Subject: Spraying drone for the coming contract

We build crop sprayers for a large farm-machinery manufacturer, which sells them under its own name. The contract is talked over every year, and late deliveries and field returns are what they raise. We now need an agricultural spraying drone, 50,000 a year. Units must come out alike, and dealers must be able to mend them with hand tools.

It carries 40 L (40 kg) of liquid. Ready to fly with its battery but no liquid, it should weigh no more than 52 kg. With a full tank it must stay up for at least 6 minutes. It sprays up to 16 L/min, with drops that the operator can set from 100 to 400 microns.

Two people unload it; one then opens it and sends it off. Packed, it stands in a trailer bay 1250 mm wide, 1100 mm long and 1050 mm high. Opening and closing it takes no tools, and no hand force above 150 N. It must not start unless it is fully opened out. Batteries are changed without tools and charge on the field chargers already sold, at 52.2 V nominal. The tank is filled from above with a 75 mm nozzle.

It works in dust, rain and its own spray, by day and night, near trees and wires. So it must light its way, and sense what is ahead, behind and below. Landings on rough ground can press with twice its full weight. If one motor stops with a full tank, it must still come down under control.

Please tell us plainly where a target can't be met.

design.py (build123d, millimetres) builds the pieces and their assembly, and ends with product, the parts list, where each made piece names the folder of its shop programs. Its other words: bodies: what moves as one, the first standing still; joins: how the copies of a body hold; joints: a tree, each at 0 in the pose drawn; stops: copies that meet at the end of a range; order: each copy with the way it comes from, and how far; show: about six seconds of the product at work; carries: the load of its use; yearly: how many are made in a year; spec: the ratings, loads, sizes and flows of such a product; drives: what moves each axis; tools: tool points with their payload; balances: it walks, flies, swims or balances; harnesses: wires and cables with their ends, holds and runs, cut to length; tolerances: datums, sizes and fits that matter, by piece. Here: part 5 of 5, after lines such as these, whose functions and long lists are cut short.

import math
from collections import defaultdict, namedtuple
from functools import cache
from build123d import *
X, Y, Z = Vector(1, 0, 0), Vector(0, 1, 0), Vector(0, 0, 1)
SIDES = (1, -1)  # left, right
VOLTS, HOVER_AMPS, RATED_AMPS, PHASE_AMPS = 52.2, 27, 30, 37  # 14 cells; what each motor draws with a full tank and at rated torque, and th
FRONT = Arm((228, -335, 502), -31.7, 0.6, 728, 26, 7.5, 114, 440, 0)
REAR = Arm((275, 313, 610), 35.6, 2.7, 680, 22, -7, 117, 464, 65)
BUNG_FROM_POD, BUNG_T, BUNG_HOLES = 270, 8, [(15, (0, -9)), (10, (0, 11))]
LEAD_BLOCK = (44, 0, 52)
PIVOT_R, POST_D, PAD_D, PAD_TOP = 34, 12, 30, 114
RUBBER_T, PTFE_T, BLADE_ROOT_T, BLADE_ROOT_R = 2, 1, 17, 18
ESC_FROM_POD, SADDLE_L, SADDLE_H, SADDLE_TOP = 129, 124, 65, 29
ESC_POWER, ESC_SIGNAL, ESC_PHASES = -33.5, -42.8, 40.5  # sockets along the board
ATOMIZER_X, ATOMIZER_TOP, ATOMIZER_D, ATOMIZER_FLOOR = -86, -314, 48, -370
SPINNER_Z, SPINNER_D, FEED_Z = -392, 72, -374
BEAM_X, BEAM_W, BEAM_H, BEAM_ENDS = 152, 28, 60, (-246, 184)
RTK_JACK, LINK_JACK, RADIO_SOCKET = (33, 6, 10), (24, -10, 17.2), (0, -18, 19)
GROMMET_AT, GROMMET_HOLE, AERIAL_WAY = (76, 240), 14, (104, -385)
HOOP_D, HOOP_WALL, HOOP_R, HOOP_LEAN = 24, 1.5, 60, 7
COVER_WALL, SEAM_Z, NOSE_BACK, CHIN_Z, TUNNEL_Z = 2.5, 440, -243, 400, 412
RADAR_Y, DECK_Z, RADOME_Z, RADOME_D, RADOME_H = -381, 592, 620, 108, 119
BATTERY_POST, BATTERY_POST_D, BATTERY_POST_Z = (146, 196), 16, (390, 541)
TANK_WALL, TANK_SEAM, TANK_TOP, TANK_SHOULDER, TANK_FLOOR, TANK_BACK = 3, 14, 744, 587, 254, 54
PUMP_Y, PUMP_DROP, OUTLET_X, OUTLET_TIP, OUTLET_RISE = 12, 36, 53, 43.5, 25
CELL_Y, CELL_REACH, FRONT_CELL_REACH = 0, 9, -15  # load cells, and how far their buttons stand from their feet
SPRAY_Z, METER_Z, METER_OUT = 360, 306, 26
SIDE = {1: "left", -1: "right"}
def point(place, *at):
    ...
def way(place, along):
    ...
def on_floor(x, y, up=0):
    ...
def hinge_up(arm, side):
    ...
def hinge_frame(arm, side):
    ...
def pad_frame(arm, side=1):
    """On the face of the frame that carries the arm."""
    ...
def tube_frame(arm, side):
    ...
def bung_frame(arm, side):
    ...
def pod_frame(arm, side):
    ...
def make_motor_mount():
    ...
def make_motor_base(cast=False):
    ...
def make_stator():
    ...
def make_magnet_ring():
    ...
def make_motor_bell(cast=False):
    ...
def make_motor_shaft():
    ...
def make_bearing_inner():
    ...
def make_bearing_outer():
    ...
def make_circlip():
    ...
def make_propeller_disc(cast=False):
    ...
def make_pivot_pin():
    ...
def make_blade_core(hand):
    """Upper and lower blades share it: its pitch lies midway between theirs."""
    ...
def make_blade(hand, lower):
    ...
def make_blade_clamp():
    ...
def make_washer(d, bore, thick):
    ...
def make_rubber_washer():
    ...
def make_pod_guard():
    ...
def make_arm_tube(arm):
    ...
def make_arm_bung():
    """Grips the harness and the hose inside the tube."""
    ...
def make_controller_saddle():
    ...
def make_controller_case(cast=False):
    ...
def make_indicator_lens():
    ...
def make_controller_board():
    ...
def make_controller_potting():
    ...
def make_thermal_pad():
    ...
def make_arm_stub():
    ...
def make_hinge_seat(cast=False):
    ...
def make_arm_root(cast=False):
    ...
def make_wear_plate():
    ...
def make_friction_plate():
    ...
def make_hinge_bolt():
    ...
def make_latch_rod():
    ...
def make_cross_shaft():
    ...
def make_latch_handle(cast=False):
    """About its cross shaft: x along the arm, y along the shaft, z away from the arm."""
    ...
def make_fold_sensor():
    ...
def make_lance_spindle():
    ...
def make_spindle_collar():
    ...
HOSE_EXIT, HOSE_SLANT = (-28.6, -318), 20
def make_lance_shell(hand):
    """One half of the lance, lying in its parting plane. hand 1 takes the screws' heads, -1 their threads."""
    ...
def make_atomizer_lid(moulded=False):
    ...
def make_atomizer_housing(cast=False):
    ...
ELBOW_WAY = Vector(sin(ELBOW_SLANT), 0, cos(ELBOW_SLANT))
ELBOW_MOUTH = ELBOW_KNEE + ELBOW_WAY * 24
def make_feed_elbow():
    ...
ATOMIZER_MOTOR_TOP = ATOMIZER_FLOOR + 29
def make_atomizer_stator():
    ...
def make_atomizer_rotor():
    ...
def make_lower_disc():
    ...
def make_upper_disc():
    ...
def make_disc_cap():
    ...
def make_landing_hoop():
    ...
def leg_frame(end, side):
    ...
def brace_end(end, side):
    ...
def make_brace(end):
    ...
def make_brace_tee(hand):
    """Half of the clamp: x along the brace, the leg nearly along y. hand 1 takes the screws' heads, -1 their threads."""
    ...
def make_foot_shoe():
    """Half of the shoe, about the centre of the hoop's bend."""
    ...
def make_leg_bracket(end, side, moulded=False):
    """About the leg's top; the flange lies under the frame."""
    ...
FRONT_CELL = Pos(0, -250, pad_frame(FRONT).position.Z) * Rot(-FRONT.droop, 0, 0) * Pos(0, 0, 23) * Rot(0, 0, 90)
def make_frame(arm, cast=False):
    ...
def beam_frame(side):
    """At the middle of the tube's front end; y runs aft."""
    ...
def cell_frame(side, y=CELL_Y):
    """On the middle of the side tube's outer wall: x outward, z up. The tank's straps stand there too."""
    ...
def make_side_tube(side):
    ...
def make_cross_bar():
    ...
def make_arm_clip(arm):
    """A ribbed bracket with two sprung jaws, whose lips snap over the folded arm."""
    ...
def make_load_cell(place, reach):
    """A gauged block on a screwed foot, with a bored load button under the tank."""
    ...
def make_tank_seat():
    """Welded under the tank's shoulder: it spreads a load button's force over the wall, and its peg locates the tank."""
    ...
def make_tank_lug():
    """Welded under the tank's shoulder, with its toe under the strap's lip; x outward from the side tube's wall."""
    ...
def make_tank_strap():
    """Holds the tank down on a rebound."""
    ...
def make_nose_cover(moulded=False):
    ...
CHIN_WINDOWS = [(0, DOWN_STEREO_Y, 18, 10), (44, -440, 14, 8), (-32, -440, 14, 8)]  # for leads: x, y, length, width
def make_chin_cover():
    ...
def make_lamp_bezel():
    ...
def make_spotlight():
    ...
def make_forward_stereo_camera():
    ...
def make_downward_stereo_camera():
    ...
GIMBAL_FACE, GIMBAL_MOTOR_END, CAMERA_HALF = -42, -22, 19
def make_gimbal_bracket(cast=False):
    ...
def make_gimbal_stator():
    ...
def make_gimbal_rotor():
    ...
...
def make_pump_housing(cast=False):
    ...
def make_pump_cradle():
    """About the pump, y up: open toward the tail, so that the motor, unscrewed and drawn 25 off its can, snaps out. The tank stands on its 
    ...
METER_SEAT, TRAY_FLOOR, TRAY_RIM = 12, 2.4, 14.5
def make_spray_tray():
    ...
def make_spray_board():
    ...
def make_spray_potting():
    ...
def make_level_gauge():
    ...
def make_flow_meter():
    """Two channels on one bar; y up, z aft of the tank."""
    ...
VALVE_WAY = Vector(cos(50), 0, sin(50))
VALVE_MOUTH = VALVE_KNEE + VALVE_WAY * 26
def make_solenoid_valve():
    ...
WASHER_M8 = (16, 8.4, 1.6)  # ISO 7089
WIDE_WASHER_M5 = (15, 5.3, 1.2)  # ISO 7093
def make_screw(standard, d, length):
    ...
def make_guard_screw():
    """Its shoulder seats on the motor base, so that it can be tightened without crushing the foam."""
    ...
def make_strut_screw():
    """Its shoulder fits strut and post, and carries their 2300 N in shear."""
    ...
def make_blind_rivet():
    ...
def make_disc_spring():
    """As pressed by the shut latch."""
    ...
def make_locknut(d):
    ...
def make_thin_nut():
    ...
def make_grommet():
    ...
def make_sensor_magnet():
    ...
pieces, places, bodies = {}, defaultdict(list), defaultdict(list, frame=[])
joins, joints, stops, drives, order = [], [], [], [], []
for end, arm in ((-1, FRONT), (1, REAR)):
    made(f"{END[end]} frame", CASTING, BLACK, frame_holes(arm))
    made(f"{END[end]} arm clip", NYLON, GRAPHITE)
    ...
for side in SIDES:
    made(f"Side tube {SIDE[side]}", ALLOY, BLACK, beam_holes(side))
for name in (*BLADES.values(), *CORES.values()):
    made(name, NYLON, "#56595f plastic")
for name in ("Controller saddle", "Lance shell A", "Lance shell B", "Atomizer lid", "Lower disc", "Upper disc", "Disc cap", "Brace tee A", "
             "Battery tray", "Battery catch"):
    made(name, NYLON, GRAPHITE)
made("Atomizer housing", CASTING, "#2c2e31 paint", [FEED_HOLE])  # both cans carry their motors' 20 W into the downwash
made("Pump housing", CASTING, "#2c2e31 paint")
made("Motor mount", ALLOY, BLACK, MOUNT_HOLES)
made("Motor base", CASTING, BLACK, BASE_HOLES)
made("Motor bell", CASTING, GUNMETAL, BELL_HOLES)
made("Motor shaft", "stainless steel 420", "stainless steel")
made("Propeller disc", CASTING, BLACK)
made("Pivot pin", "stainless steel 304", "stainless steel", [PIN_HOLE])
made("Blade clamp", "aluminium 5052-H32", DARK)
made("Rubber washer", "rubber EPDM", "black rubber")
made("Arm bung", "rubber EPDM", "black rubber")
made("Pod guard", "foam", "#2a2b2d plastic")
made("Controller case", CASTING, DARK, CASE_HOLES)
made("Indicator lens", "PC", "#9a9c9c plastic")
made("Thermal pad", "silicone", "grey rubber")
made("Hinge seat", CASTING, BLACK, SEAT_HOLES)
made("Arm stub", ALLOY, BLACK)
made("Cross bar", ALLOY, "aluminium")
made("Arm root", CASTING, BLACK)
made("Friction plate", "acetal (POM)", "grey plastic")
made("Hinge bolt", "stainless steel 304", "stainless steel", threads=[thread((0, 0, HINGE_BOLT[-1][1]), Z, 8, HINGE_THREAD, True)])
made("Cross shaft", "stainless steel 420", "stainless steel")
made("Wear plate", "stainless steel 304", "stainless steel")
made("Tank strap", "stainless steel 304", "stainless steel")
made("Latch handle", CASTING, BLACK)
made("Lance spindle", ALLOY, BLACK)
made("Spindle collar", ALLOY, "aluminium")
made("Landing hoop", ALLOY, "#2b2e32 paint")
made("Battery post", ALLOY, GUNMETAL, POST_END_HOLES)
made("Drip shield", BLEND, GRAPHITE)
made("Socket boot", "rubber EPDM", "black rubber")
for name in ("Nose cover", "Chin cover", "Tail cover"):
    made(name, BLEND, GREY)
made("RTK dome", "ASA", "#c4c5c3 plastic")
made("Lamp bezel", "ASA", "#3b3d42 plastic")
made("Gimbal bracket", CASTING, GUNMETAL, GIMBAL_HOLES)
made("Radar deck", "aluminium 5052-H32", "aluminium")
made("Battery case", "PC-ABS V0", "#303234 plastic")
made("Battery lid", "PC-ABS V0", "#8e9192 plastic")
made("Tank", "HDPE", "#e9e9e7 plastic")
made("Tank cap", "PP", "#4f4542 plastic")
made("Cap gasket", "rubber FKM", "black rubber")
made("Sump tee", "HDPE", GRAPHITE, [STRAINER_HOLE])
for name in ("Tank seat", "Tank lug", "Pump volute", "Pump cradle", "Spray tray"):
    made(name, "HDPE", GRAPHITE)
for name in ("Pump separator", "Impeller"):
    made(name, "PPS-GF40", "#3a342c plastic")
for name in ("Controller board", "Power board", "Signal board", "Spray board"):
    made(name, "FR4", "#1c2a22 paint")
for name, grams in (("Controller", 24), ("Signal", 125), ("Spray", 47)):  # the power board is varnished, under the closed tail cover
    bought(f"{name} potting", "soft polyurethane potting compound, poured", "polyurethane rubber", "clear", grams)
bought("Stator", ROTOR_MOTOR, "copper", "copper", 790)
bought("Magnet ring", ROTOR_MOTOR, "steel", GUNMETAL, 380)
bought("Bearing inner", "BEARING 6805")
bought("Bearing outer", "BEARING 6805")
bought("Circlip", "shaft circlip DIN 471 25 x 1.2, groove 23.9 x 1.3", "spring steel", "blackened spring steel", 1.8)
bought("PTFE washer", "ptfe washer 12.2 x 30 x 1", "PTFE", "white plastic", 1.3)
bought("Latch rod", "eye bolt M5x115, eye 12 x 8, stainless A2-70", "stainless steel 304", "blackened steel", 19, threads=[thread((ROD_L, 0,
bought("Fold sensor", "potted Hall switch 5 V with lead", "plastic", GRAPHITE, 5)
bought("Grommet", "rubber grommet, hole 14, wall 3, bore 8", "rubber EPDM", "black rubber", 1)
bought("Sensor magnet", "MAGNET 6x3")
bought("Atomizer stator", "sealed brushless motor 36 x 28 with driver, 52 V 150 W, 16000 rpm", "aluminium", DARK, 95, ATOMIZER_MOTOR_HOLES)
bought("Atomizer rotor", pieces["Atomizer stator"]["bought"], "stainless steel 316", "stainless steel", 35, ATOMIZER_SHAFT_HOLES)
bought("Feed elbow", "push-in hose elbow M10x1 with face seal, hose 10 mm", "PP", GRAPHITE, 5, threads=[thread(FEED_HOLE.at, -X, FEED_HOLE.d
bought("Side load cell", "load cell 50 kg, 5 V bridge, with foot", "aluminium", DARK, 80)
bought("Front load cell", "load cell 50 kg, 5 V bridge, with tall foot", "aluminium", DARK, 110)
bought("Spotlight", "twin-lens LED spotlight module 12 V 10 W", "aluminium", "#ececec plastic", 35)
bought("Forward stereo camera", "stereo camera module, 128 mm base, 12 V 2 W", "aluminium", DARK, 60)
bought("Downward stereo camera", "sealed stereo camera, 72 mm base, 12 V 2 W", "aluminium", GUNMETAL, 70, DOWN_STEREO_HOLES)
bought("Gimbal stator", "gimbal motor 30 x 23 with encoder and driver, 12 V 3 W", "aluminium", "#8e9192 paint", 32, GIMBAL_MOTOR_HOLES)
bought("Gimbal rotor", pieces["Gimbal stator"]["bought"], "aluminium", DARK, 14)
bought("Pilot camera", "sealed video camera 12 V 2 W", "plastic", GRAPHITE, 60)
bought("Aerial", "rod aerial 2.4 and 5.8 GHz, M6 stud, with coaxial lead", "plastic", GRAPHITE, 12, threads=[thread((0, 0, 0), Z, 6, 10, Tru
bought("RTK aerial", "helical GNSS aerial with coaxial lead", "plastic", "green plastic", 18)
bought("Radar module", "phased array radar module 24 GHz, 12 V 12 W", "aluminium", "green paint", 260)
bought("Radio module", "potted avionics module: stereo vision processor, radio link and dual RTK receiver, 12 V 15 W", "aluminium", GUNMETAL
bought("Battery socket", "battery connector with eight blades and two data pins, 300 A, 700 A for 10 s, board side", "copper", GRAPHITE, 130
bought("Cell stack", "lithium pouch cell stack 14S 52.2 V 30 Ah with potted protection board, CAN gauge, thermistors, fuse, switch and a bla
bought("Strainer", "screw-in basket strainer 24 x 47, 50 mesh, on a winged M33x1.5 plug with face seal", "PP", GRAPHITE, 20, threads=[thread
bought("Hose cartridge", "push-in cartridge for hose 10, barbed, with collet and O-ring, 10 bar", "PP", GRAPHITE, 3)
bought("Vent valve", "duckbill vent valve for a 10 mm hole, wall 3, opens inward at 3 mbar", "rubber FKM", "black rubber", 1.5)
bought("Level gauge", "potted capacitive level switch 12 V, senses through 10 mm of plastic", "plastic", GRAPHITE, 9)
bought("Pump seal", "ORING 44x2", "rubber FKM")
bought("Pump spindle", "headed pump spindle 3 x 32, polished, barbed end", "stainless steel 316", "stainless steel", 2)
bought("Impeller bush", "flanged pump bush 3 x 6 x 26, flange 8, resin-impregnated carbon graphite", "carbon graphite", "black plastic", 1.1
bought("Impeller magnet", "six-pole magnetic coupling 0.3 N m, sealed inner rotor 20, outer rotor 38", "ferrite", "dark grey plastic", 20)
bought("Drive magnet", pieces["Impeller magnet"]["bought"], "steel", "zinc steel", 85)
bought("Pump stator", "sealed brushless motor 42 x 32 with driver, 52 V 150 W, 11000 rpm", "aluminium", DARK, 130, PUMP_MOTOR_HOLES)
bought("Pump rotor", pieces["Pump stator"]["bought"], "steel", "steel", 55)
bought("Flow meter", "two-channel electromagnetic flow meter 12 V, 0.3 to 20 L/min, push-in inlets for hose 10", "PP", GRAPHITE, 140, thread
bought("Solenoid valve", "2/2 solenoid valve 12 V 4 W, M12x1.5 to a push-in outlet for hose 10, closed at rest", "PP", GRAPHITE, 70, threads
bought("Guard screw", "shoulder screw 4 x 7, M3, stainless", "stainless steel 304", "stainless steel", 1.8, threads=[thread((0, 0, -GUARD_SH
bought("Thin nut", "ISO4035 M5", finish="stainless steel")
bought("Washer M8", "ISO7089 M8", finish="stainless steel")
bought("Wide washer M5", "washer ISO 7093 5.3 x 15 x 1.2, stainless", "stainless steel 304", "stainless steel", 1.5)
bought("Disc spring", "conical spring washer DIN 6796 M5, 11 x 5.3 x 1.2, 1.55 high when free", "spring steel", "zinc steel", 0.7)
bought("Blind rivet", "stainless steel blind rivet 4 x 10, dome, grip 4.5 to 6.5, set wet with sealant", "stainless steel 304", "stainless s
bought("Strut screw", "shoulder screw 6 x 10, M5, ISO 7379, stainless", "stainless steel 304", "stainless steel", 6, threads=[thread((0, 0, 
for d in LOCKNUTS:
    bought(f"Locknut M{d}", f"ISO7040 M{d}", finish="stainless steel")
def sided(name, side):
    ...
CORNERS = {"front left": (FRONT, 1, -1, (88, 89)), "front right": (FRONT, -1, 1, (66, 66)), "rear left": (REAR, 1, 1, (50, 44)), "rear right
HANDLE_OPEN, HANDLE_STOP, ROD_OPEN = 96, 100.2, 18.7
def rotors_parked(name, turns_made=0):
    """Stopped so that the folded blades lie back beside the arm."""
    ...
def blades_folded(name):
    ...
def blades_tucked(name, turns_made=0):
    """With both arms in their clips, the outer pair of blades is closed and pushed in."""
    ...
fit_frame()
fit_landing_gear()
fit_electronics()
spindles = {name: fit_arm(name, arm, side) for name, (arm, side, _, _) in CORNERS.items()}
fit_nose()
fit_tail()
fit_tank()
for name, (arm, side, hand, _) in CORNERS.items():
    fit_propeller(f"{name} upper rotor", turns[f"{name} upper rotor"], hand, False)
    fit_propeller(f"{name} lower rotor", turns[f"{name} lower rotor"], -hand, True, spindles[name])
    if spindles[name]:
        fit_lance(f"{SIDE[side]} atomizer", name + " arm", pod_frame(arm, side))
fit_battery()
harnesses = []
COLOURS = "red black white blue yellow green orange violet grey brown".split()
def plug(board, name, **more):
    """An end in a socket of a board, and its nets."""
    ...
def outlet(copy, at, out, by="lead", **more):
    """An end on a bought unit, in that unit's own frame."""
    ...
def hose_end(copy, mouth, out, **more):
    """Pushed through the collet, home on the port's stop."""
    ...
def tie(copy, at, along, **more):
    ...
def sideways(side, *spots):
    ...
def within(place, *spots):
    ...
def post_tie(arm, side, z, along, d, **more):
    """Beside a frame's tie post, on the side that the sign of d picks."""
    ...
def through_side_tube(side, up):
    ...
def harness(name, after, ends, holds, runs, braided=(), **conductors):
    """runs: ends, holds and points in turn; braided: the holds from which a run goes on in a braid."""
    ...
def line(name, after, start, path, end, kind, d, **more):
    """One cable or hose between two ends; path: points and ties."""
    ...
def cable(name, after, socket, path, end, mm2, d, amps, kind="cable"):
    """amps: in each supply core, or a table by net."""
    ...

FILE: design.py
def wire_arm(name, arm, side, number):
    end, top, hung = name.split()[0], hinge_up(arm, side), {"after": f"Hinge bolt-{number}"}
    joint, pad, pod, tip = hinge_frame(arm, side), pad_frame(arm, side), pod_frame(arm, side), tube_frame(arm, side) * Pos(arm.length - ESC_FROM_POD, 0, 0)
    bung = [{"by": f"Arm bung-{number}", "at": point(bung_frame(arm, side), *at, BUNG_T / 2), "along": way(tip, X)} for _, at in BUNG_HOLES]
    signals = "Signal" if arm is FRONT else "Power"
    ends = {deck + " feed": plug("Power", f"{SIDE[side]} {end} {deck} power", fitted_in_place=True, **hung)[0] for deck in ("upper", "lower")}
    ends["signal"], nets = plug(signals, f"{SIDE[side]} {end} signal", fitted_in_place=True, **hung)
    if arm is FRONT:
        holds = {"root": post_tie(FRONT, side, 496, (0.3, -1, -0.27), 15, **hung), "tail": post_tie(REAR, side, 622, (1, -1, -0.7), 13.5, **hung)}
        runs = [["upper feed", *sideways(side, (66, 288, 654), (90, 272, 640)), "tail"], ["lower feed", *sideways(side, (58, 292, 664), (88, 276, 646)), "tail"],
                ["tail", *sideways(side, (138, 224, 600)), *through_side_tube(side, 8), "root"],
                ["signal", *sideways(side, (74, -345, 498), (118, -278, 496), (138, -263, 498)), "root"]]
        sensor_way = sideways(side, (84, -348, 510), (140, -298, 508))
    else:
        holds = {"root": post_tie(REAR, side, 632, (1, -0.4, -0.25), -15.5, **hung)}
        runs = [["upper feed", *sideways(side, (36, 278, 654), (62, 268, 650), (72, 248, 641)), "root"], ["lower feed", *sideways(side, (26, 280, 665), (62, 268, 661), (72, 248, 646)), "root"],
                ["signal", *sideways(side, (68, 266, 633)), "root"]]
        sensor_way = sideways(side, (110, 276, 630), (148, 238, 630))
    runs.append(["root", *within(pad, (-6, 2, -5 * top)), *within(joint, (-50, 4, -7 * top), (0, 13, -7 * top), (62, 2, -7 * top), (220, -8, -9 * top)), "bung"])
    wires, cables = [], []
    for i, (deck, up) in enumerate(zip(("upper", "lower"), SIDES)):
        board, motor = f"Controller board-{2 * number - 1 + i}", f"Stator-{2 * number - 1 + i}"
        ends[deck + " power"] = plug(board, "power")[0]
        ends[deck + " signal"], own = plug(board, "signal")
        runs += [["bung", *within(tip, (-85, -4 * up, -8), (ESC_POWER - 16, -2 * up, -3)), deck + " power"],
                 ["bung", *within(tip, (-85, -12 * up, -8), (ESC_SIGNAL - 8, -18 * up, 0)), deck + " signal"]]
        wires += [[f"{feed}>{net}" if feed != net else net, f"{deck} feed.{pin}", f"{deck} power.{pin}", f"AWG10 silicone {colour}", RATED_AMPS]
                  for pin, feed, net, colour in zip((1, 2), plug("Power", f"{SIDE[side]} {end} {deck} power")[1], ("GND", "VBAT"), ("black", "red"))]
        cores = [[net if k > 1 else f"{nets[4 * i + k]}>{net}", str(4 * i + k + 1), str(k + 1), COLOURS[2 + k], 0.02] for k, net in enumerate(own)]
        cables.append({"kind": "4x0.08 screened twisted pair cable", "d": 3.2, "from": "signal", "to": deck + " signal", "cores": cores})
        coils = outlet(motor, LEAD_BLOCK, -Z, row=way(pod, Y), pitch=5.4)
        harness(f"{name} {deck} phases", f"@{name} {deck} rotor motor", {"controller": plug(board, "phases")[0], "motor": coils}, {},
                [["controller", *within(tip, (ESC_PHASES + 14, -7 * up, -5)), *within(pod, (-30, -13 * up, -2), (22, -12 * up, 0), (44, -2 * up, 26 * up)), "motor"]],
                wires=[[net, f"controller.{k}", f"motor.{k}", f"AWG10 silicone {COLOURS[k]}", PHASE_AMPS] for k, net in enumerate("UVW", 1)])
    if arm is REAR:
        atomizer, valve, (x, y) = sided("Atomizer stator", side), sided("Solenoid valve", side), BATTERY_POST
        ends["disc"], nets = plug("Power", f"{SIDE[side]} atomizer", fitted_in_place=True, **hung)
        ends["atomizer"] = outlet(atomizer, (13, 0, ATOMIZER_MOTOR_TOP), Z, "JST PA 3", row=way(pod, X), after=atomizer, fitted_in_place=True)
        lance = within(pod, (-60, 0, -13), (-14, 0, -12), (-5.5, 0, -32), (-5.5, 0, -184), (-11, 7, -213), (-42, 5, -256), (-68, 0, -292), (-70, 0, -318))
        runs += [["disc", *sideways(side, (62, 250, 626)), "root"], ["bung", *within(tip, (-70, 0, -17), (ESC_PHASES, 0, -17)), *lance, "atomizer"]]
        wires += [[net, f"disc.{k}", f"atomizer.{k}", f"AWG24 PTFE {COLOURS[k - 1]}", 2.2 if k < 3 else 0.02] for k, net in enumerate(nets, 1)]
        path = [*sideways(side, (112, 88, 368), (136, 116, 404)), tie(sided("Battery post", side), *sideways(side, (x + 8, y - 11, 484), (0.3, 0.25, 1)), **hung), *sideways(side, (204, 184, 560)),
                *within(joint, (-120, 44, 0), (-86, 8, 3 * top), (-50, 4, 7 * top), (0, 12, 7 * top), (62, 2, 7 * top), (220, -8, 10 * top)), bung[1],
                *within(tip, (ESC_POWER, 0, 15), (ESC_PHASES, 0, 15)), *within(pod, (-34, 0, 10), (2.5, 0, -30), (2.5, 0, -184), (-7, 0, -242), (HOSE_EXIT[0], 0, HOSE_EXIT[1]))]
        line(f"{SIDE[side]} lance hose", f"Controller saddle-{2 * number}", hose_end(valve, VALVE_MOUTH, VALVE_WAY, after="@spray unit"), path,
             hose_end(sided("Feed elbow", side), ELBOW_MOUTH, ELBOW_WAY, after=f"@{SIDE[side]} atomizer"), "grey PU hose 10x7", 10)
    harness(name + " arm", f"Controller saddle-{2 * number}", ends, {**holds, "bung": bung[0]}, runs, ["tail", "root"], wires=wires, cables=cables)
    sensor = f"Fold sensor-{number}"
    cable(name + " fold sensor", sensor, plug(signals, f"{SIDE[side]} {end} fold"), [*sensor_way, *within(pad, (0, -10, 7 * top))], outlet(sensor, (-14, 0, 3), -X), 0.08, 2.4, 0.01)


def wire_frame():
    for side in SIDES:
        name, cell, top = SIDE[side], sided("Side load cell", side), BEAM_H / 2 + 2
        path = [*sideways(side, (100, 294, 638), (92, 268, 620)), post_tie(REAR, side, 602, (1, -1, -0.9), 6), *sideways(side, (138, 220, 582)), *through_side_tube(side, -10),
                post_tie(FRONT, side, 474, (-0.35, -1, -0.27), 6), *sideways(side, (112, -330, 500), (82, -368, 508))]
        mm2, amps = (0.5, 2.7) if side > 0 else (0.08, 0.02)
        cable(name + " trunk", "@power board", plug("Power", name + " trunk"), path, plug("Signal", name + " trunk")[0], mm2, 5, amps)
        path = [*sideways(side, (46, -345, 515)), post_tie(FRONT, side, 526, (-1, -1, -0.4), 3), *within(beam_frame(side), (0, 30, top + 4)),
                {"by": "tape", "on": f"Side tube {name}-1", "at": point(beam_frame(side), side * 6, 190, top), "along": way(beam_frame(side), Y)}]
        cable(name + " load cell", "@power board", plug("Signal", name + " load cell"), path, outlet(cell, (CELL_REACH, -14 * side, 24), -side * Y), 0.08, 3, 0.02, "screened cable")
        rtk, link = sideways(side, RTK_JACK, LINK_JACK)
        jack = {"RTK": outlet("Radio module-1", rtk, side * X, "SMA", keyed="side and label"), "link": outlet("Radio module-1", link, Z, "U.FL", exit=side * X, keyed="side and label")}
        path = [*sideways(side, (95, -292, 505)), post_tie(FRONT, side, 511, (-1, -1, -0.38), 2), *through_side_tube(side, 20)[::-1], *sideways(side, (144, 206, 626), (130, 226, 642)),
                post_tie(REAR, side, 645, (0.3, -1, -0.3), 2), *sideways(side, (104, 296, 652), (126, 322, 664))]
        line(name + " RTK aerial", "@power board", jack["RTK"], path, outlet(sided("RTK aerial", side), (0, 0, 0), -Z, "SMA"), "coax RG178", 1.8)
        x, y = AERIAL_WAY
        line(name + " aerial", "@chin", jack["link"], sideways(side, (88, -312, 486), (x, y + 16, 480), (x, y, 450)), outlet(sided("Aerial", side), (0, 0, 10), Z), "coax RG178", 1.8)
    cable("front load cell", "@power board", plug("Signal", "front load cell"), [(-22, -335, 510), (-36, -262, 568)], outlet("Front load cell-1", (CELL_REACH, 14, 48), Y), 0.08, 3, 0.02, "screened cable")
    cable("radio", "@power board", plug("Signal", "radio"), [(10, -334, 516)], outlet("Radio module-1", RADIO_SOCKET, Z, "JST PH 10", row=X), 0.14, 4.8, 1.25)
    leg, (x, y) = leg_frame(1, 1), GROMMET_AT
    ties = [tie("Landing hoop-1", point(leg, -HOOP_D / 2 - 2, 0, z), way(leg, Z)) for z in (-110, -270)]
    cable("rear radar", "@power board", plug("Power", "rear radar"), [(x, 292, 626), (x, y + 6, 608), on_floor(x, y), (x + 20, y + 20, 510), *ties, (165, brace_end(1, 1).Y - 20, 195)],
          outlet("Radar module-1", (*REAR_RADAR_LEAD, 0), -Z), 0.14, 3.4, 0.9)


def wire_nose():
    for side in SIDES:
        cable(f"{SIDE[side]} lamp", "@power board", plug("Signal", f"{SIDE[side]} lamp"), sideways(side, (66, -416, 500), (80, -436, 530)),
              outlet(sided("Spotlight", side), (0, 0, -18), -Z, "JST PH 2", row=Z), 0.14, 2.8, 0.85)
    cable("front radar", "@power board", plug("Signal", "front radar"), [(34, -378, 505), (0, RADAR_Y, 550)], outlet("Radar module-2", (0, 0, 0), -Z, "JST GH 4", row=X), 0.14, 3.4, 0.9)
    cable("forward stereo", "@power board", plug("Signal", "forward stereo"), [(22, -418, 496), (-6, -440, 515)], outlet("Forward stereo camera-1", (0, 16, -16), -Z, "JST GH 4", row=X), 0.08, 2.6, 0.2)
    units = {"downward stereo": ([], outlet("Downward stereo camera-1", (0, 0, 0), Z)), "pilot camera": ([(40, -432, 378)], outlet("Pilot camera-1", (CAMERA_HALF, 0, 0), X)),
             "gimbal": ([], outlet("Gimbal stator-1", (-32, -4, 14.5), Vector(0, -0.27, 1).normalized()))}
    for (name, (below, end)), (x, y, _, _) in zip(units.items(), CHIN_WINDOWS):
        cable(name, "@chin", plug("Signal", name), [(x, -426, 494), (x, y - 2, 470), (x, y, TUNNEL_Z + 14), *below], end, 0.08, 2.6, 0.25, "flex cable")


def wire_tank():
    (x, y), (post_x, post_y), back = GROMMET_AT, BATTERY_POST, TANK_BACK + METER_OUT
    path = [(-x, 296, 640), (-x, y + 6, 612), on_floor(-x, y), (-100, 232, 520), tie("Battery post-2", (11.5 - post_x, post_y, 484), (0, -1, -1)), (-136, 130, 416), (-116, 128, 372), (-40, 140, 374)]
    cable("spray", "@spray unit", plug("Power", "spray", after="@power board"), path, plug("Spray", "supply", fitted_in_place=True)[0], 0.5, 7,
          {"VPUMP": 4, "GND": 2.4, "+12V_TAIL": 0.9})
    for side in SIDES:
        name = SIDE[side]
        cable(name + " pump", "Solenoid valve-2", plug("Spray", name + " pump", fitted_in_place=True), sideways(side, (44, back + 50, 336), (96, back + 24, 290)),
              outlet(sided("Pump stator", side), (21, 0, PUMP_LEAD_HOLE.at[2]), X), 0.25, 3.8, 2)
        cable(name + " valve", "Solenoid valve-2", plug("Spray", name + " valve"), sideways(side, (42, back + 50, 362)), outlet(sided("Solenoid valve", side), (-3, 10 * side, 40), side * Y), 0.14, 2.8, 0.35)
        line(name + " pump hose", "Flow meter-1", hose_end(sided("Hose cartridge", side), PUMP_MOUTH, X), [],
             hose_end("Flow meter-1", (-side * OUTLET_X, -20, METER_OUT), -Y), "grey PU hose 10x7", 10)
    cable("flow meter", "Solenoid valve-2", plug("Spray", "flow meter"), [(-5, back + 48, 320)], outlet("Flow meter-1", (0, 0, METER_SEAT + 14), Z), 0.08, 2.6, 0.1)
    cable("level gauge", "Solenoid valve-2", plug("Spray", "level gauge"), [(12, back + 52, 308)], outlet("Level gauge-1", (0, 0, METER_SEAT - TRAY_FLOOR + 3), Z), 0.08, 2.4, 0.01)


for number, (name, (arm, side, _, _)) in enumerate(CORNERS.items(), 1):
    wire_arm(name, arm, side, number)
wire_frame()
wire_nose()
wire_tank()


def copies(name, piece):
    return [place * piece for place in places[name]]


if __name__ == "__main__":
    assembly = Compound(children=[
        *copies("Front frame", make_frame(FRONT)),  # Front frame
        *copies("Side tube left", make_side_tube(1)),  # Side tube left
        *copies("Side tube right", make_side_tube(-1)),  # Side tube right
        *copies("Rear frame", make_frame(REAR)),  # Rear frame
        *copies("Grommet", make_grommet()),  # Grommet
        *copies("Battery post", make_battery_post()),  # Battery post
        *copies("Side load cell", make_load_cell(cell_frame(1), CELL_REACH)),  # Side load cell
        *copies("Front arm clip", make_arm_clip(FRONT)),  # Front arm clip
        *copies("Rear arm clip", make_arm_clip(REAR)),  # Rear arm clip
        *copies("Battery tray", make_battery_tray()),  # Battery tray
        *copies("Battery catch", make_battery_catch()),  # Battery catch
        *copies("Landing hoop", make_landing_hoop()),  # Landing hoop
        *copies("Front left leg bracket", make_leg_bracket(-1, 1)),  # Front left leg bracket
        *copies("Foot shoe", make_foot_shoe()),  # Foot shoe
        *copies("Rear left leg bracket", make_leg_bracket(1, 1)),  # Rear left leg bracket
        *copies("Front right leg bracket", make_leg_bracket(-1, -1)),  # Front right leg bracket
        *copies("Rear right leg bracket", make_leg_bracket(1, -1)),  # Rear right leg bracket
        *copies("Brace tee A", make_brace_tee(1)),  # Brace tee A
        *copies("Brace tee B", make_brace_tee(-1)),  # Brace tee B
        *copies("Front brace", make_brace(-1)),  # Front brace
        *copies("Rear brace", make_brace(1)),  # Rear brace
        *copies("Rear radar base", make_rear_radar_base()),  # Rear radar base
        *copies("Radar module", make_radar_module()),  # Radar module
        *copies("Rear radome", make_radome(hung=True)),  # Rear radome
        *copies("Radar hanger", make_radar_hanger()),  # Radar hanger
        *copies("Signal tray", make_signal_tray()),  # Signal tray
        *copies("Signal board", make_signal_board()),  # Signal board

        *copies("Signal potting", make_signal_potting()),  # Signal potting
        *copies("Radio module", make_radio_module()),  # Radio module
        *copies("Front load cell", make_load_cell(FRONT_CELL, FRONT_CELL_REACH)),  # Front load cell
        *copies("Power board", make_power_board()),  # Power board
        *copies("Battery socket", make_battery_socket()),  # Battery socket
        *copies("Hinge seat", make_hinge_seat()),  # Hinge seat
        *copies("Fold sensor", make_fold_sensor()),  # Fold sensor
        *copies("Arm root", make_arm_root()),  # Arm root
        *copies("Wear plate", make_wear_plate()),  # Wear plate
        *copies("Sensor magnet", make_sensor_magnet()),  # Sensor magnet
        *copies("Front arm tube", make_arm_tube(FRONT)),  # Front arm tube
        *copies("Blind rivet", make_blind_rivet()),  # Blind rivet
        *copies("Arm bung", make_arm_bung()),  # Arm bung
        *copies("Motor mount", make_motor_mount()),  # Motor mount
        *copies("Controller saddle", make_controller_saddle()),  # Controller saddle
        *copies("Motor base", make_motor_base()),  # Motor base
        *copies("Motor shaft", make_motor_shaft()),  # Motor shaft
        *copies("Bearing outer", make_bearing_outer()),  # Bearing outer
        *copies("Bearing inner", make_bearing_inner()),  # Bearing inner
        *copies("Stator", make_stator()),  # Stator
        *copies("Motor bell", make_motor_bell()),  # Motor bell
        *copies("Magnet ring", make_magnet_ring()),  # Magnet ring
        *copies("Circlip", make_circlip()),  # Circlip
        *copies("Controller case", make_controller_case()),  # Controller case
        *copies("Thermal pad", make_thermal_pad()),  # Thermal pad
        *copies("Controller board", make_controller_board()),  # Controller board
        *copies("Controller potting", make_controller_potting()),  # Controller potting
        *copies("Indicator lens", make_indicator_lens()),  # Indicator lens
        *copies("Pod guard", make_pod_guard()),  # Pod guard
        *copies("Guard screw", make_guard_screw()),  # Guard screw
        *copies("Friction plate", make_friction_plate()),  # Friction plate
        *copies("Hinge bolt", make_hinge_bolt()),  # Hinge bolt
        *copies("Washer M8", make_washer(*WASHER_M8)),  # Washer M8
        *copies("Latch handle", make_latch_handle()),  # Latch handle
        *copies("Cross shaft", make_cross_shaft()),  # Cross shaft
        *copies("Disc spring", make_disc_spring()),  # Disc spring
        *copies("Thin nut", make_thin_nut()),  # Thin nut
        *copies("Latch rod", make_latch_rod()),  # Latch rod
        *copies("Arm stub", make_arm_stub()),  # Arm stub
        *copies("Rear arm tube", make_arm_tube(REAR)),  # Rear arm tube
        *copies("Spindle collar", make_spindle_collar()),  # Spindle collar
        *copies("Lance spindle", make_lance_spindle()),  # Lance spindle
        *copies("Front radar base", make_front_radar_base()),  # Front radar base
        *copies("Front radome", make_radome()),  # Front radome
        *copies("Radar deck", make_radar_deck()),  # Radar deck
        *copies("Strut screw", make_strut_screw()),  # Strut screw
        *copies("Drip shield", make_drip_shield()),  # Drip shield
        *copies("Chin cover", make_chin_cover()),  # Chin cover
        *copies("Downward stereo camera", make_downward_stereo_camera()),  # Downward stereo camera
        *copies("Gimbal bracket", make_gimbal_bracket()),  # Gimbal bracket
        *copies("Gimbal stator", make_gimbal_stator()),  # Gimbal stator
        *copies("Gimbal rotor", make_gimbal_rotor()),  # Gimbal rotor
        *copies("Pilot camera", make_pilot_camera()),  # Pilot camera
        *copies("Aerial", make_aerial()),  # Aerial
        *copies("Nose cover", make_nose_cover()),  # Nose cover
        *copies("Forward stereo camera", make_forward_stereo_camera()),  # Forward stereo camera
        *copies("Lamp bezel", make_lamp_bezel()),  # Lamp bezel
        *copies("Spotlight", make_spotlight()),  # Spotlight
        *copies("Cross bar", make_cross_bar()),  # Cross bar
        *copies("Tail cover", make_tail_cover()),  # Tail cover
        *copies("RTK aerial", make_rtk_aerial()),  # RTK aerial
        *copies("RTK dome", make_rtk_dome()),  # RTK dome
        *copies("Socket boot", make_socket_boot()),  # Socket boot
        *copies("Tank", make_tank()),  # Tank
        *copies("Tank seat", make_tank_seat()),  # Tank seat
        *copies("Tank lug", make_tank_lug()),  # Tank lug
        *copies("Tank strap", make_tank_strap()),  # Tank strap
        *copies("Sump tee", make_sump_tee()),  # Sump tee
        *copies("Strainer", make_strainer()),  # Strainer
        *copies("Pump volute", make_pump_volute()),  # Pump volute
        *copies("Hose cartridge", make_hose_cartridge()),  # Hose cartridge
        *copies("Pump separator", make_pump_separator()),  # Pump separator
        *copies("Pump seal", make_pump_seal()),  # Pump seal
        *copies("Impeller", make_impeller()),  # Impeller
        *copies("Impeller bush", make_impeller_bush()),  # Impeller bush
        *copies("Impeller magnet", make_impeller_magnet()),  # Impeller magnet
        *copies("Pump spindle", make_pump_spindle()),  # Pump spindle
        *copies("Pump housing", make_pump_housing()),  # Pump housing
        *copies("Pump stator", make_pump_stator()),  # Pump stator
        *copies("Pump rotor", make_pump_rotor()),  # Pump rotor
        *copies("Drive magnet", make_drive_magnet()),  # Drive magnet
        *copies("Pump cradle", make_pump_cradle()),  # Pump cradle
        *copies("Spray tray", make_spray_tray()),  # Spray tray
        *copies("Spray board", make_spray_board()),  # Spray board
        *copies("Spray potting", make_spray_potting()),  # Spray potting
        *copies("Level gauge", make_level_gauge()),  # Level gauge
        *copies("Flow meter", make_flow_meter()),  # Flow meter
        *copies("Solenoid valve", make_solenoid_valve()),  # Solenoid valve
        *copies("Tank cap", make_tank_cap()),  # Tank cap
        *copies("Vent valve", make_vent_valve()),  # Vent valve
        *copies("Cap gasket", make_cap_gasket()),  # Cap gasket
        *copies("Propeller disc", make_propeller_disc()),  # Propeller disc
        *copies("Pivot pin", make_pivot_pin()),  # Pivot pin
        *copies("Rubber washer", make_rubber_washer()),  # Rubber washer
        *copies("PTFE washer", make_washer(PAD_D, POST_D + 0.2, PTFE_T)),  # PTFE washer
        *copies("Upper blade CW", make_blade(-1, False)),  # Upper blade CW
        *copies("Blade clamp", make_blade_clamp()),  # Blade clamp
        *copies("Wide washer M5", make_washer(*WIDE_WASHER_M5)),  # Wide washer M5
        *copies("Lower blade CCW", make_blade(1, True)),  # Lower blade CCW
        *copies("Upper blade CCW", make_blade(1, False)),  # Upper blade CCW
        *copies("Lower blade CW", make_blade(-1, True)),  # Lower blade CW
        *copies("Blade core CCW", make_blade_core(1)),  # Blade core CCW
        *copies("Blade core CW", make_blade_core(-1)),  # Blade core CW
        *copies("Atomizer housing", make_atomizer_housing()),  # Atomizer housing
        *copies("Atomizer stator", make_atomizer_stator()),  # Atomizer stator
        *copies("Atomizer rotor", make_atomizer_rotor()),  # Atomizer rotor
        *copies("Feed elbow", make_feed_elbow()),  # Feed elbow
        *copies("Atomizer lid", make_atomizer_lid()),  # Atomizer lid
        *copies("Lower disc", make_lower_disc()),  # Lower disc
        *copies("Upper disc", make_upper_disc()),  # Upper disc
        *copies("Disc cap", make_disc_cap()),  # Disc cap
        *copies("Lance shell B", make_lance_shell(-1)),  # Lance shell B
        *copies("Lance shell A", make_lance_shell(1)),  # Lance shell A
        *copies("Battery case", make_battery_case()),  # Battery case
        *copies("Cell stack", make_cell_stack()),  # Cell stack
        *copies("Battery lid", make_battery_lid()),  # Battery lid
        *copies("Button screw M3x10", make_screw("ISO7380", 3, 10)),  # Button screw M3x10
        *copies("Button screw M3x12", make_screw("ISO7380", 3, 12)),  # Button screw M3x12
        *copies("Button screw M3x20", make_screw("ISO7380", 3, 20)),  # Button screw M3x20
        *copies("Button screw M3x6", make_screw("ISO7380", 3, 6)),  # Button screw M3x6
        *copies("Button screw M3x8", make_screw("ISO7380", 3, 8)),  # Button screw M3x8
        *copies("Button screw M4x10", make_screw("ISO7380", 4, 10)),  # Button screw M4x10
        *copies("Button screw M4x14", make_screw("ISO7380", 4, 14)),  # Button screw M4x14
        *copies("Button screw M4x8", make_screw("ISO7380", 4, 8)),  # Button screw M4x8
        *copies("Button screw M5x10", make_screw("ISO7380", 5, 10)),  # Button screw M5x10
        *copies("Button screw M5x12", make_screw("ISO7380", 5, 12)),  # Button screw M5x12
        *copies("Button screw M5x16", make_screw("ISO7380", 5, 16)),  # Button screw M5x16
        *copies("Button screw M5x25", make_screw("ISO7380", 5, 25)),  # Button screw M5x25
        *copies("Button screw M5x30", make_screw("ISO7380", 5, 30)),  # Button screw M5x30
        *copies("Button screw M5x40", make_screw("ISO7380", 5, 40)),  # Button screw M5x40
        *copies("Button screw M5x8", make_screw("ISO7380", 5, 8)),  # Button screw M5x8
        *copies("Button screw M8x20", make_screw("ISO7380", 8, 20)),  # Button screw M8x20
        *copies("Cap screw M6x16", make_screw("ISO4762", 6, 16)),  # Cap screw M6x16
        *copies("Cap screw M6x80", make_screw("ISO4762", 6, 80)),  # Cap screw M6x80
        *copies("Locknut M5", make_locknut(5)),  # Locknut M5
        *copies("Locknut M6", make_locknut(6)),  # Locknut M6
        *copies("Locknut M8", make_locknut(8)),  # Locknut M8
        *copies("Tapping screw 2.9x13", make_screw("TAPPING", 2.9, 13)),  # Tapping screw 2.9x13
        *copies("Tapping screw 2.9x19", make_screw("TAPPING", 2.9, 19)),  # Tapping screw 2.9x19
        *copies("Tapping screw 2.9x25", make_screw("TAPPING", 2.9, 25)),  # Tapping screw 2.9x25
        *copies("Tapping screw 2.9x9.5", make_screw("TAPPING", 2.9, 9.5)),  # Tapping screw 2.9x9.5
    ])


def at_each_corner(moves):
    return {joint: value for name in CORNERS for joint, value in moves(name).items()}


SPRAYING = {f"{SIDE[side]} {unit}": -2160 for side in SIDES for unit in ("pump", "atomizer")}  # the vanes trail, and the drag tightens the discs' screws


product = {
    "name": "Agricultural spraying drone",
    "yearly": 50000,
    "pieces": pieces,
    "bodies": bodies,
    "joins": joins,
    "joints": sorted(joints, key=lambda joint: (joint["on"] != "frame") + ("blade" in joint["name"])),
    "stops": stops,
    "drives": drives,
    "tools": [{"on": "Tank-1", "at": [0, -90, 520], "payload_kg": 40}],
    "balances": True,
    "carries": [{"on": ["Tank-1"], "newtons": 392}],
    "tolerances": {"together": [["Radar deck", "Front frame"], ["Cross bar", "Rear frame"]]},  # each strut is reamed in line with its frame, and stays with it
    "harnesses": harnesses,
    "order": order,
    "show": [{"light": True, "seconds": 0.2},
             {"move": {**at_each_corner(lambda name: rotors_parked(name, 3)), **SPRAYING, "camera tilt": 70}, "seconds": 3.2, "steady": True},
             {"move": at_each_corner(lambda name: {**blades_folded(name), name + " latch handle": HANDLE_OPEN}), "seconds": 0.8},
             {"move": at_each_corner(lambda name: {name + " latch rod": ROD_OPEN}), "seconds": 0.3},
             {"move": {f"front {SIDE[side]} arm": FRONT.fold for side in SIDES}, "seconds": 1},
             {"move": {f"rear {SIDE[side]} arm": REAR.fold for side in SIDES}, "seconds": 1},
             {"move": at_each_corner(lambda name: blades_tucked(name, 3)), "seconds": 0.3}],
    "spec": {"grams": 52000, "volts": VOLTS, "watts": 8 * HOVER_AMPS * VOLTS,
             "flows": [{"of": "water", "bar": 2.3, "in": [0, -90, 400], "out": point(pod_frame(REAR, side), ATOMIZER_X + 9, 0, FEED_Z - 3), "bore": 4} for side in SIDES]},
}
